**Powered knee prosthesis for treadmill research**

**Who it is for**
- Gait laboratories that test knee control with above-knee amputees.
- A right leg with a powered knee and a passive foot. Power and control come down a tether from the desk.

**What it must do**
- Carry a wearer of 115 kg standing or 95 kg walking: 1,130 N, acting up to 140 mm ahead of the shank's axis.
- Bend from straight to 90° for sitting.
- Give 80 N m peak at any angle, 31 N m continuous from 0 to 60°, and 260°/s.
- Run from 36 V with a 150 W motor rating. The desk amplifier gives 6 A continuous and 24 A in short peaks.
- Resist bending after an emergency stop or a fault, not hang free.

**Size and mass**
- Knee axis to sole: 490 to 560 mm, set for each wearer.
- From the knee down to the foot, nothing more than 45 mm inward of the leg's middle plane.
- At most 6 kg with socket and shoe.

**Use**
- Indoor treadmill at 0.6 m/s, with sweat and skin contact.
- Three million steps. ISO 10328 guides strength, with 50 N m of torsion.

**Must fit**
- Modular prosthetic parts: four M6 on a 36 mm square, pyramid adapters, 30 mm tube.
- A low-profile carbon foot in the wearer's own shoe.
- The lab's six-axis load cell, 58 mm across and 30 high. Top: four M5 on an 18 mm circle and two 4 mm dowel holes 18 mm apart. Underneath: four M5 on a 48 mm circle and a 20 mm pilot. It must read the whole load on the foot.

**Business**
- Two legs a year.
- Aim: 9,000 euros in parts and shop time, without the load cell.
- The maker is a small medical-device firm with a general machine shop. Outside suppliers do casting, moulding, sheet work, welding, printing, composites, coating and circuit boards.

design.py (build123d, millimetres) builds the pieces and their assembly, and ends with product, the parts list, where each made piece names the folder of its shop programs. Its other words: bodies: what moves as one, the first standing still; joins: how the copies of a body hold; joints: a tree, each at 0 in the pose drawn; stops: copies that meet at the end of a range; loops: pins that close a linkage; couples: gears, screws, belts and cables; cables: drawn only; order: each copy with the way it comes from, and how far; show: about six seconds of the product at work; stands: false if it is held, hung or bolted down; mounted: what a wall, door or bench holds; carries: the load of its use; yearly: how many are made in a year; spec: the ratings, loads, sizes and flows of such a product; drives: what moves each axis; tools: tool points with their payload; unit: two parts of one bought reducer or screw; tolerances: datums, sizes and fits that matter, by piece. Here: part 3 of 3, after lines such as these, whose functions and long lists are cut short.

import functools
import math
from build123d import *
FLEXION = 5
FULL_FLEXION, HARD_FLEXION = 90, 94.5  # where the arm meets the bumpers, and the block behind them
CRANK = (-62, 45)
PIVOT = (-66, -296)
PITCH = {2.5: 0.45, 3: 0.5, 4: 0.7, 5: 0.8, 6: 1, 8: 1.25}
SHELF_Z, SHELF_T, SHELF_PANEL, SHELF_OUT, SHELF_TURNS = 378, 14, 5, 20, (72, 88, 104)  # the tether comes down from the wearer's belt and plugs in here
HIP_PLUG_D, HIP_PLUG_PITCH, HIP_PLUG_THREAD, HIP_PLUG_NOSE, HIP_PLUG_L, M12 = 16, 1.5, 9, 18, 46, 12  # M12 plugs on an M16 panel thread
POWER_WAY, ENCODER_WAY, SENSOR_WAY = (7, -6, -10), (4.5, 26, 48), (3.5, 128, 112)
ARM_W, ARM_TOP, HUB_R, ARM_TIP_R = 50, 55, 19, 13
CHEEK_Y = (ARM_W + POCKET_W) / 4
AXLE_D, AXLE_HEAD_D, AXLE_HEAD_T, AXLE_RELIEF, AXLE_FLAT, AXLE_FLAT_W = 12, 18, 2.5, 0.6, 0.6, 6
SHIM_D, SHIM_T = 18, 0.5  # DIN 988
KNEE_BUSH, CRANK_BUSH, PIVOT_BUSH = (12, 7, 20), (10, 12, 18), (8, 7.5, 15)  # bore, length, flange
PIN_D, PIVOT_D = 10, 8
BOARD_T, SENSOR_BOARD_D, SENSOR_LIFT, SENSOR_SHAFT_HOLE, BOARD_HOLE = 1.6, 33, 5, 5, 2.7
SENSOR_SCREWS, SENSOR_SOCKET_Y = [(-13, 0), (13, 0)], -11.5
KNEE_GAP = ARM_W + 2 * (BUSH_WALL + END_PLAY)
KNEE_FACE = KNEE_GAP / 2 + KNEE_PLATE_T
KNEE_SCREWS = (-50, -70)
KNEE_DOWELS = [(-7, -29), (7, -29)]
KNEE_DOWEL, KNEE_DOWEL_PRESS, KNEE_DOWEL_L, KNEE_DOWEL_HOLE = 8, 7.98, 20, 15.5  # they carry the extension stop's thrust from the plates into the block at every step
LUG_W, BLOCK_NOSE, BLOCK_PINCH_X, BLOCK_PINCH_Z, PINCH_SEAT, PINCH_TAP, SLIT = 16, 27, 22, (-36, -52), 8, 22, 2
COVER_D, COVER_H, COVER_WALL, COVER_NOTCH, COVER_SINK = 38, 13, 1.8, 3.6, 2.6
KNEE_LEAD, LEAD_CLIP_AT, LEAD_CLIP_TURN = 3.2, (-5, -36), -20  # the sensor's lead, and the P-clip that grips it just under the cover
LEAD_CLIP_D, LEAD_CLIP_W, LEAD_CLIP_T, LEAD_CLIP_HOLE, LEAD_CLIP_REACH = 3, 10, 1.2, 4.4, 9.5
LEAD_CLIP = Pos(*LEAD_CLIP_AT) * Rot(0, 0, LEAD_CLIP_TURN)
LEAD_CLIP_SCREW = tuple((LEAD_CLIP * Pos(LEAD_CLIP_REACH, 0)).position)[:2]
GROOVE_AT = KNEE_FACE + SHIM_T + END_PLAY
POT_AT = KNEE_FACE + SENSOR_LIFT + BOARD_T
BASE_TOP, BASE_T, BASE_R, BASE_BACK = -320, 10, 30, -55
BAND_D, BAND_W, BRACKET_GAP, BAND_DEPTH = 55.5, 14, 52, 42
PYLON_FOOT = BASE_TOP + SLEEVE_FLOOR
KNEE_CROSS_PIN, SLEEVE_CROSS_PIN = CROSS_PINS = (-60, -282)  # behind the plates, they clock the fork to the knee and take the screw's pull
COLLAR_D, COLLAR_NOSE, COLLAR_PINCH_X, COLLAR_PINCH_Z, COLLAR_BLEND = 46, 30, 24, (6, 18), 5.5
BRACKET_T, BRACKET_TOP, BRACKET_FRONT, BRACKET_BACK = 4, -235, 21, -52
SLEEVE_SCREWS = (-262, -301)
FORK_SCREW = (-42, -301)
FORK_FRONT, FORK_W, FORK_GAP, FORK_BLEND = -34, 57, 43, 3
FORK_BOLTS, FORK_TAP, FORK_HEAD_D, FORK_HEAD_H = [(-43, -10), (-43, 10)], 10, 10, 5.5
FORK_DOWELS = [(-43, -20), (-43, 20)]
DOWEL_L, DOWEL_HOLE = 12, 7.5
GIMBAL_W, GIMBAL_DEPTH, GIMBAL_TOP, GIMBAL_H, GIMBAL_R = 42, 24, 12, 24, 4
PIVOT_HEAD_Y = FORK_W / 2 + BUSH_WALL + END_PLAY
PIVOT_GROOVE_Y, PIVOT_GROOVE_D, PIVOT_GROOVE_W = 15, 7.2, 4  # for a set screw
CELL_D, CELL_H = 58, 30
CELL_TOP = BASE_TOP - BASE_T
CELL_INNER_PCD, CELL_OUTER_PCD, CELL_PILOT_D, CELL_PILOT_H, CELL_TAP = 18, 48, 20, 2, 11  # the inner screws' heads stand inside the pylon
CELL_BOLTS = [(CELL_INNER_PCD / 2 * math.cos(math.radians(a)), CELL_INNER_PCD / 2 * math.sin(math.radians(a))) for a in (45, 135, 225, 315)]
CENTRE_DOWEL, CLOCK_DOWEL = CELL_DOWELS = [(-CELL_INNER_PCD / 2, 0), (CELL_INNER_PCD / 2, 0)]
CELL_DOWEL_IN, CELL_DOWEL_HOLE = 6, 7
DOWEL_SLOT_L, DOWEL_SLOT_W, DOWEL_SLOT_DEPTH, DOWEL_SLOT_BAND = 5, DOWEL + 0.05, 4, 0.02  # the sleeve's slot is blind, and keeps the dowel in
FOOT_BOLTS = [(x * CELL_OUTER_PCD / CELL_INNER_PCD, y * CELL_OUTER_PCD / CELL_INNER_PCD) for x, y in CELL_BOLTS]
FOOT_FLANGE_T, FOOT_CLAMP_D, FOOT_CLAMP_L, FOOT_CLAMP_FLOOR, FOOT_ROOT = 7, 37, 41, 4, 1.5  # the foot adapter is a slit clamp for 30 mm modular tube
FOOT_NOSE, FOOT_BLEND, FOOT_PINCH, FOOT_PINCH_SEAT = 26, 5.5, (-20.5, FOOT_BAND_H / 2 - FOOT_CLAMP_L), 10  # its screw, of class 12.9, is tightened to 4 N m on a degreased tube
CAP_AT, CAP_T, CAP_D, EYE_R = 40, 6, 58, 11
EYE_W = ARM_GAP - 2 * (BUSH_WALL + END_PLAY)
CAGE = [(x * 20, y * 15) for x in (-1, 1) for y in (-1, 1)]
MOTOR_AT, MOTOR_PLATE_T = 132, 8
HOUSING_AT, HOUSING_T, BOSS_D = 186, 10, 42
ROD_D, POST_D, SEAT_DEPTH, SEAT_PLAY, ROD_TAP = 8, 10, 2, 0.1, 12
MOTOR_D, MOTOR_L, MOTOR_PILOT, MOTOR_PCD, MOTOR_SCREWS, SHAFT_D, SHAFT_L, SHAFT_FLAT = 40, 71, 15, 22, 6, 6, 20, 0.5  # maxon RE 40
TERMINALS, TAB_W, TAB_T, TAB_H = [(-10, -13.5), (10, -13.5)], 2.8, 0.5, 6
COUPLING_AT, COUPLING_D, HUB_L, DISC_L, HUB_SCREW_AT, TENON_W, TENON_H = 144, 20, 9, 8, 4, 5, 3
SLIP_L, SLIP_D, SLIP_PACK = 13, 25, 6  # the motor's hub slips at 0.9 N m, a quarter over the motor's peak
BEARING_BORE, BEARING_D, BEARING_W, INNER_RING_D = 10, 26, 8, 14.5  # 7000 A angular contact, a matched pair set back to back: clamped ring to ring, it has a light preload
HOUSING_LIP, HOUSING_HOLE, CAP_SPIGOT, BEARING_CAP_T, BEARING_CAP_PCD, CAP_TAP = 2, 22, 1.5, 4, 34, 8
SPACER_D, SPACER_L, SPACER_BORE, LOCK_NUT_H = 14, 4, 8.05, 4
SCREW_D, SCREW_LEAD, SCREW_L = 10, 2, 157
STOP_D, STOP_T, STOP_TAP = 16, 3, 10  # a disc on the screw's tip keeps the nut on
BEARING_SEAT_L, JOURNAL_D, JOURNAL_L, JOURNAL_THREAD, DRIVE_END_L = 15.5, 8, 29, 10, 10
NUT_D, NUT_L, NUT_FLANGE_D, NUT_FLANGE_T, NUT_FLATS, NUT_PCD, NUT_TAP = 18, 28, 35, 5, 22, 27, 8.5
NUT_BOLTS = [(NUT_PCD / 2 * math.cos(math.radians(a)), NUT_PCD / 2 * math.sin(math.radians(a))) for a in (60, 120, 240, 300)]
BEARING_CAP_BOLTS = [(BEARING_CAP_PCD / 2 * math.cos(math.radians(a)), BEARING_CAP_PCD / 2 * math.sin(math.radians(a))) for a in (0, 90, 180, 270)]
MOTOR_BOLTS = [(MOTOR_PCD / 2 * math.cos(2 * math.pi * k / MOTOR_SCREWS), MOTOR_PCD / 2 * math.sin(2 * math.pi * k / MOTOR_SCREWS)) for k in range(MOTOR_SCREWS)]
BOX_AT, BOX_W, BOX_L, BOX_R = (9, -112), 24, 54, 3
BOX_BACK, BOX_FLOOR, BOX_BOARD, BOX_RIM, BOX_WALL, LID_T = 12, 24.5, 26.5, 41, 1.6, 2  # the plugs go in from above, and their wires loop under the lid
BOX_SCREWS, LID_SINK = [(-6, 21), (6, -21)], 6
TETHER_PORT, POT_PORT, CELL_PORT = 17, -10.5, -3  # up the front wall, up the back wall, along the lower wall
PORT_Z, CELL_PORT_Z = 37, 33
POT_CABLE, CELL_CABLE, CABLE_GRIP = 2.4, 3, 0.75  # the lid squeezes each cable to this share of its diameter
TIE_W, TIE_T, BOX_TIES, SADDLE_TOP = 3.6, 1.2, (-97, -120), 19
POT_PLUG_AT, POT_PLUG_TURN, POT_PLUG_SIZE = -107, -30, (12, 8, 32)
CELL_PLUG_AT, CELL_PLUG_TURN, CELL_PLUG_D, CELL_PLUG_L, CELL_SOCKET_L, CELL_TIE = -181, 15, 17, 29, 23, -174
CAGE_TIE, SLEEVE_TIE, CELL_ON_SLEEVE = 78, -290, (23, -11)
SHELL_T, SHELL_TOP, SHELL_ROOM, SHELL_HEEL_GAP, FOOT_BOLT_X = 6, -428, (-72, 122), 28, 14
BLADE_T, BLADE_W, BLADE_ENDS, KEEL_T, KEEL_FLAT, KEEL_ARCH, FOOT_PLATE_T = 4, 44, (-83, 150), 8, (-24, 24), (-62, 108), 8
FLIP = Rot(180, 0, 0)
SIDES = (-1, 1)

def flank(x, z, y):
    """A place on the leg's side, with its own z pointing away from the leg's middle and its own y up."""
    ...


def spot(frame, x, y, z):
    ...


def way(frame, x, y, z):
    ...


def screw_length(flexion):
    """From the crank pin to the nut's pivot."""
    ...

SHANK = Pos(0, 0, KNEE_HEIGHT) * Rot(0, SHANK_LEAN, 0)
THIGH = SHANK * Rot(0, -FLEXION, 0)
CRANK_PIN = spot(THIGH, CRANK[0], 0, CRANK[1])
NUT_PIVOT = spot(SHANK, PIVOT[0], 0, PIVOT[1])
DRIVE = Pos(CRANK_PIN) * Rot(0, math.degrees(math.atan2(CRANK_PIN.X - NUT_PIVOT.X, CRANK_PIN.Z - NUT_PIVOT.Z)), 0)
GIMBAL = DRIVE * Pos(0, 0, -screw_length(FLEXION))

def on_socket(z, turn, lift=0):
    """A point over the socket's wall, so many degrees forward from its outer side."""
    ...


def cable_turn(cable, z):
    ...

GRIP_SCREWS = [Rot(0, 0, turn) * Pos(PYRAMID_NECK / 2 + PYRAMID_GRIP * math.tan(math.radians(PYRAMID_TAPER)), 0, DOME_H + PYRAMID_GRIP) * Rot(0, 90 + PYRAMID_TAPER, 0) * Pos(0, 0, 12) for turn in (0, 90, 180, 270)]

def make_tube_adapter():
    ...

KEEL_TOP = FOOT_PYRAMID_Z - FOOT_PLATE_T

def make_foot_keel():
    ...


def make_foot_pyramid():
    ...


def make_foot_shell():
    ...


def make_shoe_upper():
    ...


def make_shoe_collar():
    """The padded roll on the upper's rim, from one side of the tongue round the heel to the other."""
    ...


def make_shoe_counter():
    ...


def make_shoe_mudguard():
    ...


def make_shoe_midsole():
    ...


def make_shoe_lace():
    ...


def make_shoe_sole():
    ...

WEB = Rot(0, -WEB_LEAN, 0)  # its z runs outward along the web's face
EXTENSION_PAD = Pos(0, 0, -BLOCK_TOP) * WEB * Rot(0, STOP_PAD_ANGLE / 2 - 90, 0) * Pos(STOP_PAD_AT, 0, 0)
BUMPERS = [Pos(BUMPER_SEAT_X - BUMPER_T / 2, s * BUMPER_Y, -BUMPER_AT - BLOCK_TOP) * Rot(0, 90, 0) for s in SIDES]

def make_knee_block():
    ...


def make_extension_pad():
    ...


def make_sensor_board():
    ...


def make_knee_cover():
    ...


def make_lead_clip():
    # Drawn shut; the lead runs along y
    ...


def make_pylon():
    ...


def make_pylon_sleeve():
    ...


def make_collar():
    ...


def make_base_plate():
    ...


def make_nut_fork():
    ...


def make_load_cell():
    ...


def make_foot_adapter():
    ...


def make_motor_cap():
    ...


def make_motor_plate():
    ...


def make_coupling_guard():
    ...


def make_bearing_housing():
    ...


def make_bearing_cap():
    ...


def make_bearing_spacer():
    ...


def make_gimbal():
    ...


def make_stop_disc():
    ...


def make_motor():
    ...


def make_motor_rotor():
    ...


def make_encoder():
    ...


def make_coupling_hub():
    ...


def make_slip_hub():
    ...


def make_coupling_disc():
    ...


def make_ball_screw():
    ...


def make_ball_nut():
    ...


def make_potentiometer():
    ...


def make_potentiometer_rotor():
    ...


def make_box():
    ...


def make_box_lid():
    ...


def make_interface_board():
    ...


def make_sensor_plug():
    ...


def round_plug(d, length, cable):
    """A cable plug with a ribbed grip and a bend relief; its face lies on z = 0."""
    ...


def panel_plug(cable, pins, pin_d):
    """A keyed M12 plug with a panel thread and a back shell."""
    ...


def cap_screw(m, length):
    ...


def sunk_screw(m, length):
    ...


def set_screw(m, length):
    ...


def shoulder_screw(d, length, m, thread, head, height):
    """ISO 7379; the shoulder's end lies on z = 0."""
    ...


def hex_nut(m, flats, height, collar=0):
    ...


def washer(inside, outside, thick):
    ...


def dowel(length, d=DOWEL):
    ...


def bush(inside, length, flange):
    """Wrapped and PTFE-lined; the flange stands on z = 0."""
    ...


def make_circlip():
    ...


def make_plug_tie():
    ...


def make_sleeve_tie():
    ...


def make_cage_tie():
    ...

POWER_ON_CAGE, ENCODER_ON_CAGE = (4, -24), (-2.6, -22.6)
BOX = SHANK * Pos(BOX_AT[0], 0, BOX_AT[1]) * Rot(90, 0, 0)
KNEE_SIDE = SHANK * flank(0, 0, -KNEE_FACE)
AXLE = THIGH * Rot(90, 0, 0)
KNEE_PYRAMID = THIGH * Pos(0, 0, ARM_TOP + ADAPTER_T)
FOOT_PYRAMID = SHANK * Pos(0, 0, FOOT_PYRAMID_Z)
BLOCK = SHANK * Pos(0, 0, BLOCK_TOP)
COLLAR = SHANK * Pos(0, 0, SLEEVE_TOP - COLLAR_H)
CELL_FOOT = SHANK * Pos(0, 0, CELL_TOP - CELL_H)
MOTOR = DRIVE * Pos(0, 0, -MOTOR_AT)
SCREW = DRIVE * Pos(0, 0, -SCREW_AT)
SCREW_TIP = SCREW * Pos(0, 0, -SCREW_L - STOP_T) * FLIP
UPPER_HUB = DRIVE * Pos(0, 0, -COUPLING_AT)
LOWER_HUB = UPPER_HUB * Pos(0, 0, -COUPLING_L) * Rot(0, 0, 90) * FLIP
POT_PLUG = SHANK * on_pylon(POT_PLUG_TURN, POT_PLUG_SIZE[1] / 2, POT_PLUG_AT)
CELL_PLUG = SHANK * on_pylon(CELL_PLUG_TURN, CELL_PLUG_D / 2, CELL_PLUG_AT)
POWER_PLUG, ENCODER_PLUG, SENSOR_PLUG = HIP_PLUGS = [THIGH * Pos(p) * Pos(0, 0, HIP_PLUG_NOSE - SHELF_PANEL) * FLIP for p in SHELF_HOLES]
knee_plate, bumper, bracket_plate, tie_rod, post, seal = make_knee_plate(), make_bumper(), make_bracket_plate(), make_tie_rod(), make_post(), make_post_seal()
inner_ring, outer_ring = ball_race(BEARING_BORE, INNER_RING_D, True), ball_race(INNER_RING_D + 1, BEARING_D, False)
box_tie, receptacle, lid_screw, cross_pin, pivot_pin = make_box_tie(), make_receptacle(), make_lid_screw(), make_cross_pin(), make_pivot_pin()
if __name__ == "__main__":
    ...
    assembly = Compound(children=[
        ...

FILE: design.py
        *[THIGH * Pos(AXLE_D / 2 - AXLE_FLAT + 12, s * CHEEK_Y, 0) * Rot(0, 90, 0) * set_screw(4, 12) for s in SIDES],  # Axle set screw
        AXLE * Pos(0, 0, GROOVE_AT - SHIM_T) * washer(AXLE_D, SHIM_D, SHIM_T),  # Axle shim-1
        AXLE * Pos(0, 0, GROOVE_AT + 0.05) * make_circlip(),  # Axle circlip-1
        AXLE * Pos(0, 0, POT_AT) * make_potentiometer_rotor(),  # Potentiometer rotor-1
        THIGH * flank(*CRANK, -ARM_W / 2) * Pos(0, 0, -ARM_W) * shoulder_screw(PIN_D, ARM_W, 8, 13, 16, 7),  # Crank pin-1
        THIGH * flank(*CRANK, ARM_W / 2) * washer(8.4, 16, 1.6),  # Crank washer-1
        THIGH * flank(*CRANK, ARM_W / 2 + 1.6) * hex_nut(8, 13, 6.8, 2.4),  # Crank nut-1
        POWER_PLUG * panel_plug(POWER_WAY[0], 4, 1.5),  # Power plug-1
        ENCODER_PLUG * panel_plug(ENCODER_WAY[0], 8, 0.8),  # Encoder plug-1
        SENSOR_PLUG * panel_plug(SENSOR_WAY[0], 12, 0.6),  # Signal plug-1
        *[place * Pos(0, 0, HIP_PLUG_NOSE - SHELF_PANEL) * FLIP * hex_nut(HIP_PLUG_D, 19, 2.5) for place in HIP_PLUGS],  # Plug nut
        *[SHANK * flank(0, 0, s * KNEE_GAP / 2) * knee_plate for s in SIDES],  # Knee plate
        *[SHANK * flank(0, 0, s * KNEE_GAP / 2) * FLIP * bush(*KNEE_BUSH) for s in SIDES],  # Knee bush
        *[SHANK * flank(0, z, s * KNEE_FACE) * cap_screw(6, 14) for s in SIDES for z in KNEE_SCREWS],  # Knee screw
        *[SHANK * flank(x, z, s * (KNEE_FACE - KNEE_DOWEL_L)) * dowel(KNEE_DOWEL_L, KNEE_DOWEL) for s in SIDES for x, z in KNEE_DOWELS],  # Knee dowel
        BLOCK * make_knee_block(),  # Knee block-1
        BLOCK * EXTENSION_PAD * make_extension_pad(),  # Extension pad-1
        *[BLOCK * place * bumper for place in BUMPERS],  # Bumper
        *[BLOCK * flank(BLOCK_PINCH_X, z, -LUG_W / 2) * cap_screw(4, 16) for z in BLOCK_PINCH_Z],  # Pinch screw
        *[COLLAR * flank(COLLAR_PINCH_X, z, -LUG_W / 2) * cap_screw(4, 16) for z in COLLAR_PINCH_Z],  # Pinch screw
        *[KNEE_SIDE * Pos(x, y) * washer(BOARD_HOLE, 5, SENSOR_LIFT) for x, y in SENSOR_SCREWS],  # Board spacer
        KNEE_SIDE * Pos(0, 0, SENSOR_LIFT) * make_sensor_board(),  # Sensor board-1
        KNEE_SIDE * Pos(0, 0, SENSOR_LIFT + BOARD_T) * make_potentiometer(),  # Potentiometer-1
        KNEE_SIDE * make_knee_cover(),  # Knee cover-1
        *[KNEE_SIDE * Pos(x, y, COVER_H - COVER_SINK) * cap_screw(2.5, 16) for x, y in SENSOR_SCREWS],  # Cover screw
        KNEE_SIDE * LEAD_CLIP * make_lead_clip(),  # Lead clip-1
        KNEE_SIDE * Pos(*LEAD_CLIP_SCREW, 2 * LEAD_CLIP_T) * cap_screw(4, 8),  # Clip screw-1
        SHANK * Pos(0, 0, PYLON_FOOT) * make_pylon(),  # Pylon-1
        *[SHANK * Pos(0, 0, z) * Rot(90, 0, 0) * cross_pin for z in CROSS_PINS],  # Cross pin
        BOX * make_box(),  # Box-1
        BOX * Pos(0, 0, BOX_BOARD) * make_interface_board(),  # Interface board-1
        BOX * Pos(0, 0, BOX_RIM) * make_box_lid(),  # Box lid-1
        *[BOX * Pos(x, y, BOX_RIM + LID_T - LID_SINK) * lid_screw for x, y in BOX_SCREWS],  # Lid screw
        POT_PLUG * make_sensor_plug(),  # Sensor connector-1
        *[SHANK * Pos(0, 0, z) * box_tie for z in BOX_TIES],  # Box tie
        CELL_PLUG * round_plug(CELL_PLUG_D, CELL_PLUG_L, CELL_CABLE),  # Cell plug-1
        CELL_PLUG * FLIP * round_plug(CELL_PLUG_D, CELL_SOCKET_L, CELL_CABLE),  # Cell socket-1
        SHANK * Pos(0, 0, CELL_TIE) * make_plug_tie(),  # Plug tie-1
        COLLAR * make_collar(),  # Collar-1
        SHANK * Pos(0, 0, BASE_TOP) * make_pylon_sleeve(),  # Pylon sleeve-1
        SHANK * Pos(0, 0, SLEEVE_TIE) * make_sleeve_tie(),  # Sleeve tie-1
        *[SHANK * Pos(0, y, BASE_TOP) * Rot(90, 0, 0) * bracket_plate for y in (-BRACKET_GAP / 2, BRACKET_GAP / 2 + BRACKET_T)],  # Bracket plate
        *[SHANK * flank(x, z, s * (BRACKET_GAP / 2 + BRACKET_T)) * cap_screw(6, 12) for s in SIDES for x, z in (*((0, z) for z in SLEEVE_SCREWS), FORK_SCREW)],  # Bracket screw
        SHANK * Pos(0, 0, BASE_TOP) * make_base_plate(),  # Base plate-1
        SHANK * Pos(PIVOT[0], 0, PIVOT[1]) * make_nut_fork(),  # Nut fork-1
        *[SHANK * Pos(x, y, CELL_TOP + FORK_HEAD_H) * FLIP * cap_screw(5, 12) for x, y in FORK_BOLTS],  # Fork screw
        *[SHANK * Pos(x, y, BASE_TOP - DOWEL_L / 2) * dowel(DOWEL_L) for x, y in FORK_DOWELS],  # Fork dowel
        *[SHANK * flank(*PIVOT, s * FORK_W / 2) * bush(*PIVOT_BUSH) for s in SIDES],  # Pivot bush
        SHANK * Pos(0, 0, CELL_TOP) * make_load_cell(),  # Load cell-1
        *[SHANK * Pos(x, y, PYLON_FOOT) * cap_screw(5, 25) for x, y in CELL_BOLTS],  # Cell screw
        *[SHANK * Pos(x, y, CELL_TOP - depth) * dowel(20) for (x, y), depth in zip(CELL_DOWELS, (CELL_DOWEL_IN, CELL_DOWEL_HOLE))],  # Cell dowel
        CELL_FOOT * make_foot_adapter(),  # Foot adapter-1
        *[CELL_FOOT * Pos(x, y, -FOOT_FLANGE_T) * FLIP * cap_screw(5, 16) for x, y in FOOT_BOLTS],  # Adapter screw
        CELL_FOOT * flank(*FOOT_PINCH, -LUG_W / 2) * cap_screw(5, 16),  # Tube clamp screw-1
        FOOT_PYRAMID * make_tube_adapter(),  # Tube adapter-1
        FOOT_PYRAMID * make_foot_pyramid(),  # Foot pyramid-1
        SHANK * make_foot_keel(),  # Foot keel-1
        *[SHANK * Pos(s * FOOT_BOLT_X, 0, KEEL_TOP - KEEL_T) * FLIP * sunk_screw(6, 16) for s in SIDES],  # Foot bolt
        SHANK * make_foot_shell(),  # Foot shell-1
        SHANK * make_shoe_upper(),  # Shoe upper-1
        SHANK * make_shoe_collar(),  # Shoe collar-1
        SHANK * make_shoe_counter(),  # Shoe counter-1
        SHANK * make_shoe_mudguard(),  # Shoe mudguard-1
        SHANK * make_shoe_midsole(),  # Shoe midsole-1
        SHANK * make_shoe_lace(),  # Shoe lace-1
        SHANK * make_shoe_sole(),  # Shoe sole-1
        DRIVE * make_motor_cap(),  # Motor cap-1
        *[DRIVE * flank(0, 0, s * EYE_W / 2) * bush(*CRANK_BUSH) for s in SIDES],  # Crank bush
        *[DRIVE * Pos(x, y, -CAP_AT) * cap_screw(4, 14) for x, y in CAGE],  # Rod screw
        *[DRIVE * Pos(x, y, SEAT_DEPTH - CAP_AT - CAP_T) * tie_rod for x, y in CAGE],  # Tie rod
        MOTOR * make_motor(),  # Motor-1
        MOTOR * Pos(0, 0, MOTOR_L) * make_encoder(),  # Motor encoder-1
        *[MOTOR * Pos(x, y, MOTOR_L) * receptacle for x, y in TERMINALS],  # Flag terminal
        DRIVE * Pos(0, 0, -CAGE_TIE) * make_cage_tie(),  # Cage tie-1
        MOTOR * make_motor_plate(),  # Motor plate-1
        *[MOTOR * Pos(x, y, -MOTOR_PLATE_T) * FLIP * cap_screw(3, 12) for x, y in MOTOR_BOLTS],  # Motor screw
        *[MOTOR * Pos(x, y, SEAT_DEPTH - MOTOR_PLATE_T) * post for x, y in CAGE],  # Post
        DRIVE * Pos(0, 0, -HOUSING_AT) * make_coupling_guard(),  # Coupling guard-1
        DRIVE * Pos(0, 0, -HOUSING_AT) * make_bearing_housing(),  # Bearing housing-1
        *[DRIVE * Pos(x, y, -HOUSING_AT - HOUSING_T) * FLIP * cap_screw(4, 70) for x, y in CAGE],  # Post screw
        *[SCREW * Pos(0, 0, k * BEARING_W) * outer_ring for k in (0, 1)],  # Bearing outer ring
        SCREW * Pos(0, 0, -CAP_SPIGOT) * make_bearing_cap(),  # Bearing cap-1
        *[SCREW * Pos(x, y, -CAP_SPIGOT - BEARING_CAP_T) * FLIP * sunk_screw(3, 10) for x, y in BEARING_CAP_BOLTS],  # Bearing cap screw
        MOTOR * make_motor_rotor(),  # Motor rotor-1
        UPPER_HUB * make_slip_hub(),  # Slip hub-1
        UPPER_HUB * Pos(0, 0, -SLIP_L) * make_coupling_disc(),  # Coupling disc-1
        LOWER_HUB * make_coupling_hub(),  # Coupling hub-1
        *[place * Pos(SHAFT_FLAT - SHAFT_D / 2 - 6, 0, -HUB_SCREW_AT) * Rot(0, -90, 0) * set_screw(4, 6) for place in (UPPER_HUB, LOWER_HUB)],  # Hub set screw
        SCREW * make_ball_screw(),  # Ball screw-1
        SCREW_TIP * make_stop_disc(),  # Stop disc-1
        SCREW_TIP * sunk_screw(4, 10),  # Stop screw-1
        *[SCREW * Pos(0, 0, k * BEARING_W) * inner_ring for k in (0, 1)],  # Bearing inner ring
        SCREW * Pos(0, 0, 2 * BEARING_W) * make_bearing_spacer(),  # Bearing spacer-1
        *[SCREW * Pos(0, 0, 2 * BEARING_W + SPACER_L + k * LOCK_NUT_H) * Rot(0, 0, 30 * k) * hex_nut(JOURNAL_D, 13, LOCK_NUT_H) for k in (0, 1)],  # Lock nut
        GIMBAL * make_gimbal(),  # Gimbal-1
        GIMBAL * Pos(0, 0, GIMBAL_TOP) * make_ball_nut(),  # Ball nut-1
        *[GIMBAL * Pos(x, y, GIMBAL_TOP + NUT_FLANGE_T) * cap_screw(4, 12) for x, y in NUT_BOLTS],  # Nut screw
        *[GIMBAL * flank(0, 0, s * PIVOT_HEAD_Y) * pivot_pin for s in SIDES],  # Pivot pin
        *[GIMBAL * Pos(0, s * PIVOT_GROOVE_Y, -PIVOT_GROOVE_D / 2 - 8) * FLIP * set_screw(4, 8) for s in SIDES],  # Pivot set screw
    ])


def copies(name, first, last=None):
    return [f"{name}-{k}" for k in (range(first, last + 1) if last else range(1, first + 1))]


def made(folder, material, finish, **more):
    return {"folder": folder, "material": material, "finish": finish, **more}


def bought(name, material, finish, grams, **more):
    return {"bought": name, "material": material, "finish": finish, "grams": grams, **more}


def thread(male, d, place, depth, pitch=None):
    """A thread that runs from a place down its own z."""
    return {"male": male, "d": d, "pitch": pitch or PITCH[d], "from": place.position, "to": spot(place, 0, 0, -depth)}


def slot_flanks(z):
    """The flanks of the front dowel's slot are held close."""
    return [{"at": (CLOCK_DOWEL[0], s * DOWEL_SLOT_W / 2, z), "place": DOWEL_SLOT_BAND} for s in SIDES]


def put(names, frame=None, side=(0, 0, 1), travel=40, **more):
    step = {"put": [names] if isinstance(names, str) else names, **more}
    return step | {"from": way(frame, *side), "travel": travel} if frame else step


def brought(names, frame, *moves):
    return {"put": names, "path": [spot(frame, *move) - frame.position for move in moves]}


def via(link, frame, point, along):
    return [link, spot(frame, *point), way(frame, *along)]


def under_wrap(cable, top=330):
    """A cable's way down the socket, under the tape and the bandage."""
    def at(z):
        return on_socket(z, cable_turn(cable, z), cable[0] / 2 + 0.3)
    return [via("thigh", THIGH, at(z), at(z - 1) - at(z + 1)) for z in (top, 280, 240, 196)]


def from_plug(link, plug, length):
    return via(link, plug, (0, 0, length - 1), (0, 0, 1))


def into_plug(link, plug, length):
    return via(link, plug, (0, 0, length - 1), (0, 0, -1))


UP, DOWN, FRONT, BACK, OUTER, INNER = (0, 0, 1), (0, 0, -1), (1, 0, 0), (-1, 0, 0), (0, -1, 0), (0, 1, 0)
ALLOY, SOFT_ALLOY = "aluminium 7075-T6", "aluminium 6061-T6"
HARD_STAINLESS = "stainless steel 17-4 PH"  # for the axle and pins, which sweat reaches
BRIGHT, BLACK, PALE_CABLE = "#c4c5c8 anodised aluminium", "#1b1b20 anodised aluminium", "#e4e2dc plastic"
MOTOR_UNIT = "brushed DC motor 40 x 71, 24 V winding, 150 W, 317 rpm/V, 6 A, 0.177 N m, 12000 rpm at most, with 500-line encoder (maxon RE 40)"
SCREW_UNIT = "ground ball screw and nut 10 x 2, thread 153 long, 2.4 kN, 5.6 kN static, 11000 rpm, collar and ends machined to order"
BEARING_UNIT = "angular contact ball bearing 7000 A, 10 x 26 x 8, 30 degrees, 5.3 kN, 2.6 kN static, shielded, one of a pair matched back to back (DB) with light preload"
COUPLING_UNIT = "Oldham coupling with a friction slip hub, 25 x 30, bores 6, slip torque set to 0.9 N m, 12000 rpm"
POT_UNIT = "hollow-shaft potentiometer 10k, 11 x 12, for a 4 mm D shaft (Alps RDC503)"
FOOT_UNIT = "low-profile carbon prosthetic foot, size 27, build height 37, with pyramid and foot shell"
SHOE_UNIT = "running shoe, right, 300 long"
SHOE = [f"Shoe {part}-1" for part in ("upper", "collar", "counter", "mudguard", "midsole", "lace", "sole")]
CELL_CONNECTOR = "in-line connector, 8 pins, keyed, 30 V 2 A"
BUSH = "mild steel strip with sintered bronze and PTFE lining", "tin-plated steel"
GRIP_THREADS = [thread(False, 8, place * Pos(0, 0, 1.5), 9) for place in GRIP_SCREWS]
HUB_THREAD = [thread(False, 4, Pos(-COUPLING_D / 2, 0, -HUB_SCREW_AT) * Rot(0, -90, 0), 7)]
PLUG_THREAD = [thread(True, HIP_PLUG_D, Pos(0, 0, HIP_PLUG_NOSE), HIP_PLUG_THREAD, HIP_PLUG_PITCH)]
NUT_TRAVEL = [screw_length(FLEXION) - screw_length(a) for a in (0, FULL_FLEXION)]

product = {
    "name": "Tethered powered knee prosthesis",
    "yearly": 2,
    "pieces": {
        "Socket": made("socket", "PA12", "#1d1d26 paint"),
        "End pad": made("end_pad", "foam", "grey foam"),
        "Anchor plate": made("anchor_plate", SOFT_ALLOY, BRIGHT),
        "Socket ring": made("socket_ring", SOFT_ALLOY, BRIGHT),
        "Moment arm": made("moment_arm", ALLOY, BRIGHT),
        "Knee axle": made("knee_axle", HARD_STAINLESS, "ground steel"),
        "Knee plate": made("knee_plate", ALLOY, BRIGHT),
        "Knee block": made("knee_block", ALLOY, BLACK),
        "Bumper": made("bumper", "TPU", "black rubber"),
        "Sensor board": made("sensor_board", "FR4", "green"),
        "Knee cover": made("knee_cover", "PA12", "#c9c7c2 plastic"),
        "Pylon": made("pylon", ALLOY, BRIGHT),
        "Box": made("box", "PA12", "black plastic"),
        "Box lid": made("box_lid", "PA12", "black plastic"),
        "Interface board": made("interface_board", "FR4", "green"),
        "Collar": made("collar", SOFT_ALLOY, BLACK),
        "Pylon sleeve": made("pylon_sleeve", ALLOY, BRIGHT),
        "Bracket plate": made("bracket_plate", SOFT_ALLOY, "#a4a5aa anodised aluminium"),
        "Base plate": made("base_plate", ALLOY, BRIGHT),
        "Nut fork": made("nut_fork", ALLOY, BLACK),
        "Foot adapter": made("foot_adapter", "titanium grade 5", "#8a8a90 titanium"),
        "Motor cap": made("motor_cap", ALLOY, BRIGHT),
        "Tie rod": made("tie_rod", ALLOY, BLACK),
        "Motor plate": made("motor_plate", ALLOY, BRIGHT),
        "Post": made("post", SOFT_ALLOY, BRIGHT),
        "Bearing housing": made("bearing_housing", ALLOY, BLACK),
        "Bearing cap": made("bearing_cap", ALLOY, BLACK),
        "Bearing spacer": made("bearing_spacer", "stainless steel 303", "stainless steel"),
        "Gimbal": made("gimbal", ALLOY, BLACK),
        "Coupling guard": made("coupling_guard", "PC", "clear"),
        "Extension pad": made("extension_pad", "TPU", "black rubber"),
        "Pivot pin": made("pivot_pin", HARD_STAINLESS, "ground steel"),
        "Stop disc": made("stop_disc", "stainless steel 303", "stainless steel"),
        "Motor": bought(MOTOR_UNIT, "steel", "black paint", 340, threads=[thread(False, 3, Pos(x, y, 5), 5) for x, y in MOTOR_BOLTS]),
        "Motor rotor": bought(MOTOR_UNIT, "steel", "bright steel", 140),
        "Motor encoder": bought(MOTOR_UNIT, "plastic", "black plastic", 15),
        "Ball screw": bought(SCREW_UNIT, "bearing steel", "bright steel", 104, threads=[thread(True, JOURNAL_D, Pos(0, 0, JOURNAL_L), JOURNAL_THREAD, 1), thread(False, 4, Pos(0, 0, -SCREW_L) * FLIP, STOP_TAP)]),
        "Ball nut": bought(SCREW_UNIT, "bearing steel", "grey steel", 49),
        "Bearing inner ring": bought(BEARING_UNIT, "bearing steel", "bright steel", 8),
        "Bearing outer ring": bought(BEARING_UNIT, "bearing steel", "bright steel", 11),
        "Slip hub": bought(COUPLING_UNIT, "steel", "blackened steel", 30, threads=HUB_THREAD),
        "Coupling hub": bought(COUPLING_UNIT, "aluminium", "#8c8c90 anodised aluminium", 7, threads=HUB_THREAD),
        "Coupling disc": bought(COUPLING_UNIT, "acetal (POM)", "grey plastic", 3),
        "Potentiometer": bought(POT_UNIT, "plastic", "black plastic", 0.4),
        "Potentiometer rotor": bought(POT_UNIT, "plastic", "white plastic", 0.1),
        "Load cell": bought("six-axis load cell 58 x 30, range 6.8 kN and 200 N m, overload 500 N m, amplified outputs, 12 V", "stainless steel", "#45444c steel", 345,
                            threads=[*(thread(False, 5, Pos(x, y), CELL_TAP) for x, y in CELL_BOLTS), *(thread(False, 5, Pos(x, y, -CELL_H) * FLIP, CELL_TAP) for x, y in FOOT_BOLTS)]),
        "Knee pyramid": bought("four-hole pyramid adapter, male, 125 kg", "titanium", "#8a8a90 titanium", 72),
        "Socket adapter": bought("four-hole pyramid receiver, 50 high, 125 kg", ALLOY, "#2c2c3a anodised aluminium", 90, threads=GRIP_THREADS),
        "Tube adapter": bought("tube adapter 30 mm with pyramid receiver, 125 kg, sawn to length", ALLOY, BRIGHT, 82, threads=GRIP_THREADS),
        "Suction valve": bought("one-way expulsion valve for a suction socket, 16 mm", "plastic", "black plastic", 5),
        "Wrap": bought("cohesive elastic bandage, a band 100 wide", "fabric", "#b4dcae fabric", 18),
        "Tape": bought("self-adhesive cloth tape 25 wide", "fabric", "#2c3040 fabric", 5),
        "Post seal": {"bought": "ORING 12x2.5", "finish": "black rubber"},
        "Spigot cord": bought("round rubber cord 1.5, NBR, 70 Shore A, cut 3.5 long", "rubber NBR", "black rubber", 0.01),
        "Lead clip": bought("nylon P-clip 3 mm, 10 wide, M4, black", "pa6", "black plastic", 0.5, flexible=True),
        "Foot pyramid": bought(FOOT_UNIT, "titanium", "#8a8a90 titanium", 80, threads=[thread(False, 6, Pos(s * FOOT_BOLT_X, 0, 0), FOOT_PLATE_T) for s in SIDES]),
        "Foot bolt": bought(FOOT_UNIT, "steel", "blackened steel", 5, threads=[thread(True, 6, Pos(0, 0, -4), 12)]),
        "Foot keel": bought(FOOT_UNIT, "carbon fibre epoxy laminate (CFRP)", "black plastic", 170),
        "Foot shell": bought(FOOT_UNIT, "polyurethane foam", "#c9a285 rubber", 220),
        # The shoe is the wearer's own
        "Shoe upper": bought(SHOE_UNIT, "fabric", "#a9adb3 fabric", 120, prop=True),
        "Shoe collar": bought(SHOE_UNIT, "foam", "#c3c6cb fabric", 5, prop=True),
        "Shoe mudguard": bought(SHOE_UNIT, "fabric", "#9a9ea5 fabric", 8, prop=True),
        "Shoe midsole": bought(SHOE_UNIT, "foam rubber", "#7d828c rubber", 17, prop=True),
        "Shoe counter": bought(SHOE_UNIT, "fabric", "#555c70 fabric", 15, prop=True),
        "Shoe lace": bought(SHOE_UNIT, "fabric", "#dcdcdc fabric", 5, prop=True),
        "Shoe sole": bought(SHOE_UNIT, "foam rubber", "#62a6d2 rubber", 130, prop=True),
        "Power plug": bought("M12 panel plug, L-coded, 4 pins, 63 V 16 A, body M16x1.5", "plastic", "black plastic", 12, threads=PLUG_THREAD),
        "Encoder plug": bought("M12 panel plug, A-coded, 8 pins, 30 V 2 A, body M16x1.5", "plastic", "black plastic", 10, threads=PLUG_THREAD),
        "Signal plug": bought("M12 panel plug, A-coded, 12 pins, 30 V 1.5 A, body M16x1.5", "plastic", "black plastic", 10, threads=PLUG_THREAD),
        "Plug nut": bought("hex lock nut M16x1.5, 19 across flats, 2.5 high", "brass", "nickel", 2.4, threads=[thread(False, HIP_PLUG_D, Pos(0, 0, 2.5), 2.5, HIP_PLUG_PITCH)]),
        "Sensor connector": bought("in-line connector pair, 3 pins, keyed and latched, 50 V 3 A", "plastic", "black plastic", 3),
        "Cell plug": bought(CELL_CONNECTOR, "plastic", "black plastic", 7),
        "Cell socket": bought(CELL_CONNECTOR, "plastic", "#d8d8da plastic", 6),
        "Flag terminal": bought("insulated flag terminal 2.8 x 0.5 for 1.5 mm2, soldered, 12 A, 25 A peak", "brass", "red plastic", 0.6),
        "Box tie": bought("cable tie 3.6 x 200, nylon, 180 N", "pa66", "natural white nylon", 0.8, flexible=True),
        "Plug tie": bought("cable tie 3.6 x 200, nylon, 180 N", "pa66", "black nylon", 0.8, flexible=True),
        "Sleeve tie": bought("cable tie 3.6 x 200, nylon, 180 N", "pa66", "black nylon", 0.8, flexible=True),
        "Cage tie": bought("cable tie 3.6 x 200, nylon, 180 N", "pa66", "natural white nylon", 0.9, flexible=True),
        "Knee bush": bought("flanged composite bush 12 x 14 x 7, flange 20", *BUSH, 3.4),
        "Crank bush": bought("flanged composite bush 10 x 12 x 12, flange 18", *BUSH, 4.2),
        "Pivot bush": bought("flanged composite bush 8 x 10 x 7.5, flange 15", *BUSH, 2.3),
        "Crank pin": bought("shoulder screw 10 x 50, M8, sizes of ISO 7379, 17-4 PH stainless, hardened, made to order", HARD_STAINLESS, "stainless steel", 45, threads=[thread(True, 8, Pos(), 13)]),
        "Cross pin": bought("slotted spring pin ISO 8752 6 x 45, heavy duty, 26 kN", "spring steel", "oiled spring steel", 6),
        "Axle circlip": bought("shaft circlip DIN 471 12 x 1, groove 11.5 x 1.1", "spring steel", "blackened spring steel", 0.5, flexible=True),
        "Axle shim": bought("shim ring 12 x 18 x 0.5, steel, DIN 988", "steel", "bright steel", 0.6),
        "Knee dowel": bought("hardened dowel pin 8 m6 x 20, steel, ISO 8734", "hardened steel, 60 HRC", "ground steel", 7.9),
        "Fork dowel": bought("hardened dowel pin 4 m6 x 12, steel, ISO 8734", "hardened steel, 60 HRC", "ground steel", 1.2),
        "Cell dowel": bought("hardened dowel pin 4 m6 x 20, steel, ISO 8734", "hardened steel, 60 HRC", "ground steel", 2),
        "Board spacer": bought("round spacer M2.5 x 5, bore 2.7, outside 5, nylon", "nylon", "natural white nylon", 0.1),
        **{name: {"bought": size, "finish": "blackened steel"} for name, size in {
            "Socket screw": "ISO10642 M6x25", "Pyramid screw": "ISO10642 M6x16", "Adapter screw": "ISO4762 M5x16", "Bearing cap screw": "ISO10642 M3x10", "Alignment screw": "ISO4026 M8x12",
            "Axle set screw": "ISO4026 M4x12", "Hub set screw": "ISO4026 M4x6", "Knee screw": "ISO4762 M6x14", "Bracket screw": "ISO4762 M6x12", "Pinch screw": "ISO4762 M4x16",
            "Fork screw": "ISO4762 M5x12", "Cell screw": "ISO4762 M5x25", "Tube clamp screw": "ISO4762 M5x16", "Rod screw": "ISO4762 M4x14", "Nut screw": "ISO4762 M4x12",
            "Motor screw": "ISO4762 M3x12", "Post screw": "ISO4762 M4x70", "Lid screw": "TAPPING 2.2x16", "Pivot set screw": "ISO4026 M4x8", "Stop screw": "ISO10642 M4x10", "Clip screw": "ISO4762 M4x8"}.items()},
        # The crank nut has a nylon insert, and the two thin nuts on the ball screw are jammed against each other
        **{name: {"bought": size} for name, size in {
            "Cover screw": "ISO4762 M2.5x16", "Crank washer": "ISO7089 M8", "Crank nut": "ISO7040 M8", "Lock nut": "ISO4035 M8x1"}.items()},
    },
    "bodies": {
        "thigh": ["Socket-1", "Moment arm-1"],
        "shank": [*copies("Knee plate", 2), *copies("Knee bush", 2), *copies("Knee screw", 4), *copies("Knee dowel", 4), "Knee block-1", "Extension pad-1", *copies("Bumper", 2), *copies("Pinch screw", 4),
                  *copies("Board spacer", 2), "Sensor board-1", "Potentiometer-1", "Knee cover-1", *copies("Cover screw", 2), "Lead clip-1", "Clip screw-1", "Pylon-1", *copies("Cross pin", 2), "Box-1", "Interface board-1", "Box lid-1",
                  *copies("Lid screw", 2), "Sensor connector-1", *copies("Box tie", 2), "Cell plug-1", "Cell socket-1", "Plug tie-1", "Collar-1", "Pylon sleeve-1", "Sleeve tie-1", *copies("Bracket plate", 2),
                  *copies("Bracket screw", 6), "Base plate-1", "Nut fork-1", *copies("Fork screw", 2), *copies("Fork dowel", 2), *copies("Pivot bush", 2), "Load cell-1", *copies("Cell screw", 4), *copies("Cell dowel", 2),
                  "Foot adapter-1", *copies("Adapter screw", 4), "Tube adapter-1", "Tube clamp screw-1", *copies("Alignment screw", 5, 8), "Foot pyramid-1", "Foot keel-1", *copies("Foot bolt", 2), "Foot shell-1",
                  *SHOE],
        "actuator": ["Motor cap-1", *copies("Crank bush", 2), *copies("Rod screw", 4), *copies("Tie rod", 4), "Motor-1", "Motor encoder-1", *copies("Flag terminal", 2), "Cage tie-1", "Motor plate-1",
                     *copies("Motor screw", MOTOR_SCREWS), *copies("Post", 4), "Coupling guard-1", "Bearing housing-1", *copies("Post screw", 4), *copies("Bearing outer ring", 2), "Bearing cap-1", *copies("Bearing cap screw", 4)],
        "spindle": ["Ball screw-1", "Stop disc-1", "Stop screw-1", "Motor rotor-1", "Slip hub-1", "Coupling hub-1", "Coupling disc-1", *copies("Hub set screw", 2), *copies("Bearing inner ring", 2), "Bearing spacer-1", *copies("Lock nut", 2)],
        "nut": ["Gimbal-1", "Ball nut-1", *copies("Nut screw", 4), *copies("Pivot pin", 2), *copies("Pivot set screw", 2)],
    },

    "joins": [
        *[[f"Knee bush-{k}", f"Knee plate-{k}", "press"] for k in (1, 2)],
        *[[f"Crank bush-{k}", "Motor cap-1", "press"] for k in (1, 2)],
        *[[f"Pivot bush-{k}", "Nut fork-1", "press"] for k in (1, 2)],
        *[[name, "Knee block-1", "press"] for name in copies("Knee dowel", 4)],
        *[[name, "Base plate-1", "press"] for name in ("Cell dowel-1", *copies("Fork dowel", 2))],
        ["Cross pin-1", "Knee block-1", "press"], ["Cross pin-2", "Pylon sleeve-1", "press"], *[[name, "Pylon-1", "press"] for name in copies("Cross pin", 2)],
        *[[name, "Knee block-1", "glue"] for name in ("Extension pad-1", *copies("Bumper", 2))],
        *[[name, "Motor-1", "solder"] for name in copies("Flag terminal", 2)],  # pushed on and soldered, so that neither can shake off
        *[[tie, held, "tie"] for tie in copies("Box tie", 2) for held in ("Pylon-1", "Box-1", "Sensor connector-1")],
        ["Plug tie-1", "Pylon-1", "tie"], ["Plug tie-1", "Cell plug-1", "tie"], ["Cage tie-1", "Tie rod-1", "tie"], ["Sleeve tie-1", "Pylon sleeve-1", "tie"],
        ["Wrap-1", "Socket-1", "tie"],  # wound on stretched, it clings to itself without a knot
        ["Tape-1", "Socket-1", "glue"],
        ["Knee block-1", "Pylon-1", "clamp"], ["Collar-1", "Pylon sleeve-1", "clamp"], ["Pylon sleeve-1", "Pylon-1", "clamp"], ["Foot adapter-1", "Tube adapter-1", "clamp"],
        ["Potentiometer-1", "Sensor board-1", "solder"], ["Suction valve-1", "Socket-1", "glue"], ["End pad-1", "Anchor plate-1", "glue"], ["Spigot cord-1", "Knee axle-1", "glue"],
    ],
    "joints": [
        {"name": "knee", "type": "hinge", "on": "thigh", "moves": "shank", "at": SHANK.position, "axis": INNER, "range": [-FLEXION, FULL_FLEXION - FLEXION]},
        {"name": "crank pin", "type": "hinge", "on": "thigh", "moves": "actuator", "at": CRANK_PIN, "axis": INNER},  # it doesn't turn all round: the linkage swings it through 94 degrees
        {"name": "screw", "type": "hinge", "on": "actuator", "moves": "spindle", "at": SCREW.position, "axis": way(DRIVE, *UP)},
        # The nut has no guide of its own: it rides on the screw, its pivots keep it from turning, and the knee's stops end its travel 9 before the stop disc
        {"name": "stroke", "type": "slide", "on": "actuator", "moves": "nut", "at": NUT_PIVOT, "axis": way(DRIVE, *UP), "range": NUT_TRAVEL},
    ],
    "loops": [{"between": ["nut", "shank"], "at": NUT_PIVOT, "axis": INNER}],
    "couples": [{"follows": "screw", "drive": "stroke", "ratio": -360 / SCREW_LEAD, "between": ["Ball screw-1", "Ball nut-1"], "unit": True}],
    # The pads meet the arm at these angles. The extension pad gives 60 N m a degree: the 158 N m of pushing off press it with 9 MPa and squeeze it by 13%, or 2.6 degrees.
    # In an overrun the slip hub cuts the rotor off from the screw. From 10500 rpm and at peak current the knee then goes 6.3 degrees past straight, of the 8.7 that the nut has in reserve.
    # The bumpers give 95 N m a degree, and take 17 J before the arm lands on the knee block, 4.5 degrees past the end; at 260 degrees a second and peak current they give way by 3.3.
    # At either end the screw bears 3.7 kN at most (5.6 static rating), which is an equivalent 1.2 kN on one bearing (2.6). The pads are taken as linear springs
    "stops": [{"joint": "knee", "at": -FLEXION, "between": ["Moment arm-1", "Extension pad-1"]}, {"joint": "knee", "at": FULL_FLEXION - FLEXION, "between": ["Moment arm-1", "Bumper-1"]}],
    # On the straight knee's lever of 62 the ratio is 195: 0.177 N m at 90% gives 31 N m, and 15 A give 80. The speed is that of 10500 rpm, which 36 V hold at rated torque, on the longest lever of 77.
    # Past 70 degrees the lever shortens, to 39 at 90: the controller raises the current limit with the angle, to 24 A and 2 kN for two seconds, so the peak holds throughout; the rated torque falls to 20
    "drives": [{"joint": "knee", "by": ["Motor-1", "Motor rotor-1"], "rated": 31, "peak": 80, "speed": 260}],
    "tools": [{"on": "Shoe sole-1", "at": spot(SHANK, 0, 0, -490), "payload_kg": 0.3}],
    # Supply: all of it comes down the tether from the desk. The tether is strapped to the wearer's belt, which takes any pull, and comes down from there to the three plugs.
    # The latching stop button, the watchdog or an amplifier fault drops a contactor at the desk: it cuts the amplifier, and its break contacts short the motor through 0.33 ohm.
    # The motor then brakes the knee, which sinks at 35 degrees a second under a stance load of 45 N m, while the wearer's harness takes the weight. The leg has no friction brake.
    # The controller drops the contactor too if the angle signal leaves 0.5 to 4.5 V (an open lead), or parts from the motor encoder's count by 3 degrees (a slipped hub); it then takes a new zero from the potentiometer.
    #   36 V, 6 A and 24 A peak, four-quadrant servo amplifier with shunt regulator: power plug (two pins a pole), thick pale cable (2 x 1.5 mm2), red and black lead, flag terminals, motor.
    #   5 V, 20 mA, acquisition card: encoder plug, thin pale cable, motor encoder, whose A, B and index go back to the card's counter.
    #   12 V, 0.15 A, bench supply limited to 0.5 A: signal plug, grey cable, interface board J1; the angle and six load signals go back to the card's analogue inputs.
    #   5 V, 1 mA, the interface board's regulator: J2, sensor connector, sensor board J1, potentiometer.
    #   12 V, 0.1 A, interface board J3: cell plug and socket, load cell.
    "cables": [
        {"d": POWER_WAY[0], "finish": PALE_CABLE, "through": [
            from_plug("thigh", POWER_PLUG, HIP_PLUG_L), via("thigh", THIGH, (116, -43, 322), (1, -0.5, 0)), via("thigh", THIGH, (136, -56, 352), (0, -0.25, 1)),
            via("thigh", THIGH, (88, -76, 398), (-1, -0.25, 0.3)), via("thigh", THIGH, (26, -88, 407), (-1, -0.05, -0.1)),
            via("thigh", THIGH, (-13, -82, 370), (-0.2, 0.15, -1)), *under_wrap(POWER_WAY), via("thigh", THIGH, (-18, -43, 126), (-0.55, 0.05, -0.8)),
            via("actuator", DRIVE, (-72, -36, -62), (0, 0.1, -1)), via("actuator", DRIVE, (-34, -27, -112), (1, 0.1, 0)),
            via("actuator", DRIVE, (*POWER_ON_CAGE, -CAGE_TIE - 3), UP), via("actuator", DRIVE, (*POWER_ON_CAGE, -CAGE_TIE + 4), UP)]},
        *[{"d": 2, "finish": colour, "through": [
            via("actuator", DRIVE, (POWER_ON_CAGE[0] + x / 10, POWER_ON_CAGE[1], -CAGE_TIE + 3), UP), via("actuator", DRIVE, (1.5 + x * 0.68, -29.2, -62.6), (x / 24 - 0.15, 0, 1)),
            via("actuator", MOTOR, (x, y - 8.5, MOTOR_L + 6), INNER)]} for (x, y), colour in zip(TERMINALS, ("red plastic", "black plastic"))],
        {"d": ENCODER_WAY[0], "finish": PALE_CABLE, "through": [
            from_plug("thigh", ENCODER_PLUG, HIP_PLUG_L), via("thigh", THIGH, (116, -6, 330), (1, -0.15, 0)), via("thigh", THIGH, (146, -14, 380), (0.1, -0.2, 1)), via("thigh", THIGH, (120, -38, 414), (-1, -0.7, 0)),
            via("thigh", THIGH, (86, -53, 406), (-1, -0.2, -0.5)), via("thigh", THIGH, (64, -54, 366), (-0.15, 0, -1)),
            *under_wrap(ENCODER_WAY), via("thigh", THIGH, (-10, -49, 127), (-0.6, 0, -0.8)),
            via("actuator", DRIVE, (-65, -40, -60), (0, 0.1, -1)), via("actuator", DRIVE, (-33, -25, -104), (1, 0.15, 0)), via("actuator", DRIVE, (*ENCODER_ON_CAGE, -CAGE_TIE - 2), UP),
            via("actuator", DRIVE, (-1, -22.6, -66), UP), via("actuator", MOTOR, (0, -19.5, MOTOR_L + 6), (0, 0.5, 1))]},
        {"d": SENSOR_WAY[0], "finish": "#85858a plastic", "through": [
            from_plug("thigh", SENSOR_PLUG, HIP_PLUG_L), *under_wrap(SENSOR_WAY, 308), via("thigh", THIGH, (54, 24, 128), (0.15, -0.2, -1)),
            via("thigh", THIGH, (72, 0, 16), (0.15, -0.2, -1)), via("shank", SHANK, (97, -16, -66), (0.1, -0.2, -1)),
            via("shank", SHANK, (74, -31, -96), (-1, -0.22, 0)), via("shank", BOX, (BOX_W / 2 + 8, TETHER_PORT, PORT_Z), BACK), via("shank", BOX, (3, TETHER_PORT, PORT_Z), BACK)]},
        {"d": KNEE_LEAD, "finish": "black plastic", "through": [
            via("shank", KNEE_SIDE, (0, -14, SENSOR_LIFT + BOARD_T + 2), (0, -1, 0)), via("shank", KNEE_SIDE, (0, -18.5, SENSOR_LIFT + BOARD_T + 1.7), (0, -1, -0.2)),
            *[via("shank", KNEE_SIDE * LEAD_CLIP, (0, s * LEAD_CLIP_W / 2, LEAD_CLIP_T + LEAD_CLIP_D / 2), (0, -1, 0)) for s in (1, -1)],
            via("shank", KNEE_SIDE, (-17, -60, 2.2), (-0.45, -1, -0.05)), via("shank", KNEE_SIDE, (-20.8, -74, -2.5), (0, -1, -0.6)), into_plug("shank", POT_PLUG, POT_PLUG_SIZE[2] / 2 + 1)]},
        {"d": POT_CABLE, "finish": "black plastic", "through": [
            from_plug("shank", POT_PLUG * FLIP, POT_PLUG_SIZE[2] / 2 + 1), via("shank", BOX, (-21, -20, 18), (-0.1, -1, 0.1)),
            via("shank", BOX, (-23.5, -29, 27), (-0.2, 0, 1)), via("shank", BOX, (-23, -21, 36.5), (0.2, 1, 0.1)),
            via("shank", BOX, (-BOX_W / 2, POT_PORT, PORT_Z), FRONT), via("shank", BOX, (-4, POT_PORT, PORT_Z), FRONT)]},
        {"d": CELL_CABLE, "finish": "black plastic", "through": [
            from_plug("shank", CELL_PLUG, CELL_PLUG_L), via("shank", BOX, (CELL_PORT, (BOX_WALL - BOX_L) / 2, CELL_PORT_Z), (0, 1, 0.55)), via("shank", BOX, (CELL_PORT, -19, PORT_Z - 1), (0, 1, 0.2))]},
        {"d": CELL_CABLE, "finish": "black plastic", "through": [
            from_plug("shank", CELL_PLUG * FLIP, CELL_SOCKET_L), via("shank", SHANK, (9, -23.4, -230), (0.2, 0.1, -1)), via("shank", SHANK, (23.5, -15, -254), (0.15, 0.2, -1)),
            via("shank", SHANK, (*CELL_ON_SLEEVE, SLEEVE_TIE), DOWN), via("shank", SHANK, (46, -5, -334), (0.1, 0.25, -1)), via("shank", SHANK, (CELL_D / 2 + 5, 0, CELL_TOP - 18), BACK)]},
    ],
    "order": [
        put("Knee block-1"), put("Extension pad-1", BLOCK * EXTENSION_PAD), put(copies("Bumper", 2), SHANK, BACK), put(copies("Knee dowel", 2), SHANK, OUTER), put(copies("Knee dowel", 3, 4), SHANK, INNER),
        # The pylon is pinned and clamped before the plates go on, so that the clamp can't draw the knee's bushes out of line
        put("Pylon-1", SHANK, DOWN, 80), put("Cross pin-1", SHANK, OUTER, 60), put(copies("Pinch screw", 2), SHANK, OUTER),
        *[step for k, side, inward in ((1, OUTER, INNER), (2, INNER, OUTER)) for step in (
            {"group": f"knee side {k}", "steps": [put(f"Knee plate-{k}"), put(f"Knee bush-{k}", SHANK, inward)]}, put(f"@knee side {k}", SHANK, side), put(copies("Knee screw", 2 * k - 1, 2 * k), SHANK, side))],
        {"group": "arm", "steps": [put("Moment arm-1"), put("Knee pyramid-1", THIGH), put(copies("Pyramid screw", 4), THIGH)]},
        put("@arm", THIGH * WEB, UP, 70),  # from behind and above, along the web
        put("Knee axle-1", SHANK, INNER, 90), put(copies("Axle set screw", 2), THIGH, FRONT), put("Axle shim-1", SHANK, OUTER), put("Axle circlip-1", SHANK, OUTER),
        put("Spigot cord-1", THIGH), put(copies("Board spacer", 2), SHANK, OUTER),
        {"group": "angle sensor", "steps": [put("Sensor board-1"), put(["Potentiometer-1", "Potentiometer rotor-1"], SHANK, OUTER)]},
        put("@angle sensor", SHANK, OUTER), put("Knee cover-1", SHANK, OUTER), put(copies("Cover screw", 2), SHANK, OUTER), put("Lead clip-1", SHANK, OUTER), put("Clip screw-1", SHANK, OUTER),
        {"group": "ankle", "steps": [
            put("Base plate-1"), put("Cell dowel-1", SHANK), put(copies("Fork dowel", 2), SHANK),
            {"group": "cell", "steps": [put("Load cell-1"), put("Cell dowel-2", SHANK)]},
            put("@cell", SHANK, DOWN), put("Pylon sleeve-1", SHANK), put(copies("Cell screw", 4), SHANK, UP, 140),
            {"group": "fork", "steps": [put("Nut fork-1"), put("Pivot bush-1", SHANK, OUTER), put("Pivot bush-2", SHANK, INNER)]},
            put("@fork", SHANK), put(copies("Fork screw", 2), SHANK, DOWN),
            put("Foot adapter-1", SHANK, DOWN), put(copies("Adapter screw", 4), SHANK, DOWN), put("Collar-1", SHANK)]},
        put("@ankle", SHANK, DOWN, 130), put("Cross pin-2", SHANK, OUTER, 60), put(copies("Pinch screw", 3, 4), SHANK, OUTER),
        put("Bracket plate-1", SHANK, OUTER), put(copies("Bracket screw", 3), SHANK, OUTER), put("Bracket plate-2", SHANK, INNER), put(copies("Bracket screw", 4, 6), SHANK, INNER),
        {"group": "actuator", "steps": [
            put(["Ball screw-1", "Ball nut-1"]), put("Gimbal-1", DRIVE, DOWN, 60), put(copies("Nut screw", 4), DRIVE), put("Bearing cap-1", DRIVE, UP, 50),
            *[put([f"Bearing inner ring-{k}", f"Bearing outer ring-{k}"], DRIVE, UP, 50) for k in (1, 2)],
            put("Bearing housing-1", DRIVE, UP, 50), *[brought([f"Bearing cap screw-{k + 1}"], DRIVE, (0, 0, -15), (2 * x, 2 * y, 0)) for k, (x, y) in enumerate(BEARING_CAP_BOLTS)],
            put("Bearing spacer-1", DRIVE), put("Lock nut-1", DRIVE), put("Lock nut-2", DRIVE), put("Stop disc-1", DRIVE, DOWN), put("Stop screw-1", DRIVE, DOWN),
            put(["Coupling hub-1", "Coupling disc-1", "Slip hub-1"], DRIVE), put("Hub set screw-2", DRIVE, OUTER), put(copies("Post", 4), DRIVE), put("Coupling guard-1", DRIVE, UP, 50),
            {"group": "motor", "steps": [put("Motor plate-1"), put(["Motor-1", "Motor rotor-1", "Motor encoder-1"], DRIVE), put(copies("Motor screw", MOTOR_SCREWS), DRIVE, DOWN)]},
            put("@motor", DRIVE), put("Hub set screw-1", DRIVE, BACK), put(copies("Tie rod", 4), DRIVE, UP, 100), put(copies("Post screw", 4), DRIVE, DOWN, 75), put(copies("Flag terminal", 2), DRIVE),
            {"group": "cap", "steps": [put("Motor cap-1"), put("Crank bush-1", DRIVE, OUTER), put("Crank bush-2", DRIVE, INNER)]},
            put("@cap", DRIVE), put(copies("Rod screw", 4), DRIVE)]},
        put("@actuator", SHANK, BACK, 80),
        put("Crank pin-1", SHANK, OUTER, 70), put("Crank washer-1", SHANK, INNER), put("Crank nut-1", SHANK, INNER),
        put("Pivot pin-1", SHANK, OUTER), put("Pivot pin-2", SHANK, INNER), put(copies("Pivot set screw", 2), DRIVE, DOWN),
        {"group": "foot", "steps": [
            put(["Foot pyramid-1", "Foot keel-1", *copies("Foot bolt", 2), "Foot shell-1"]), put("Tube adapter-1", SHANK),
            *[put(f"Alignment screw-{k + 5}", FOOT_PYRAMID * place, UP, 13) for k, place in enumerate(GRIP_SCREWS)]]},
        put("@foot", SHANK, DOWN), put("Tube clamp screw-1", SHANK, OUTER),
        # Unlaced, the shoe opens and stretches over the foot shell's heel
        put(SHOE, SHANK, FRONT, 320, turn={"at": spot(SHANK, 150, 0, -455), "axis": OUTER, "angle": 10}),
        {"group": "box", "steps": [put("Box-1"), put("Interface board-1", SHANK, OUTER), put("Box lid-1", SHANK, OUTER), put(copies("Lid screw", 2), SHANK, OUTER)]},
        put("@box", SHANK, OUTER), put("Sensor connector-1", POT_PLUG, OUTER), put(copies("Box tie", 2), in_place="tied"),
        put(["Cell plug-1", "Cell socket-1"], CELL_PLUG, OUTER), put("Plug tie-1", in_place="tied"), put("Sleeve tie-1", in_place="tied"), put("Cage tie-1", in_place="tied"),
        {"group": "socket", "steps": [
            put("Socket-1"), put(copies("Post seal", 4), THIGH, UP, 310), put("Anchor plate-1", THIGH, UP, 310), put("Socket ring-1", THIGH, DOWN), put("Socket adapter-1", THIGH, DOWN), put(copies("Socket screw", 4), THIGH, DOWN, 80),
            put("End pad-1", THIGH, UP, 300), put("Suction valve-1", THIGH, INNER),
            put(["Power plug-1", "Encoder plug-1", "Signal plug-1"], THIGH, DOWN, 30), put(copies("Plug nut", 3), THIGH, UP, 16)]},
        put("@socket", THIGH), *[brought([f"Alignment screw-{k + 1}"], KNEE_PYRAMID * place, (0, 0, 15), (0, 60, 0)) for k, place in enumerate(GRIP_SCREWS)],
        put("Tape-1", in_place="wound"), put("Wrap-1", in_place="wound"),
    ],
    "show": [*[{"move": {"knee": angle - FLEXION}, "seconds": seconds} for _ in range(2) for angle, seconds in ((17, 0.3), (5, 0.5), (60, 0.4), (1, 0.4))],
             {"move": {"knee": FULL_FLEXION - FLEXION - 2}, "seconds": 1.2}, {"move": {"knee": 0}, "seconds": 1}],
    "tolerances": {"Base plate": {"datums": [(0, 0, -BASE_T), (*CENTRE_DOWEL, -BASE_T / 2), (CLOCK_DOWEL[0], DOWEL_SLOT_W / 2, -BASE_T / 2)], "features": slot_flanks(-BASE_T / 2)},
                   "Pylon sleeve": {"features": slot_flanks(DOWEL_SLOT_DEPTH / 2)}},
    "stands": False,
    "mounted": ["Socket-1"],  # it is worn on the thigh
    "carries": [{"on": ["Foot keel-1"], "newtons": 1130, "way": way(SHANK, *UP)}],  # a wearer of 115 kg standing on it, or one of 95 walking
    "spec": {"grams": 5450, "volts": 36, "watts": 150,
             "loads": [{"joint": "knee", "newton_metres": 80}, {"on": "Foot keel-1", "newtons": 1130, "way": way(SHANK, *UP), "at": spot(SHANK, 140, 0, -462)}]},  # the drive's peak; pushing off from the forefoot
}
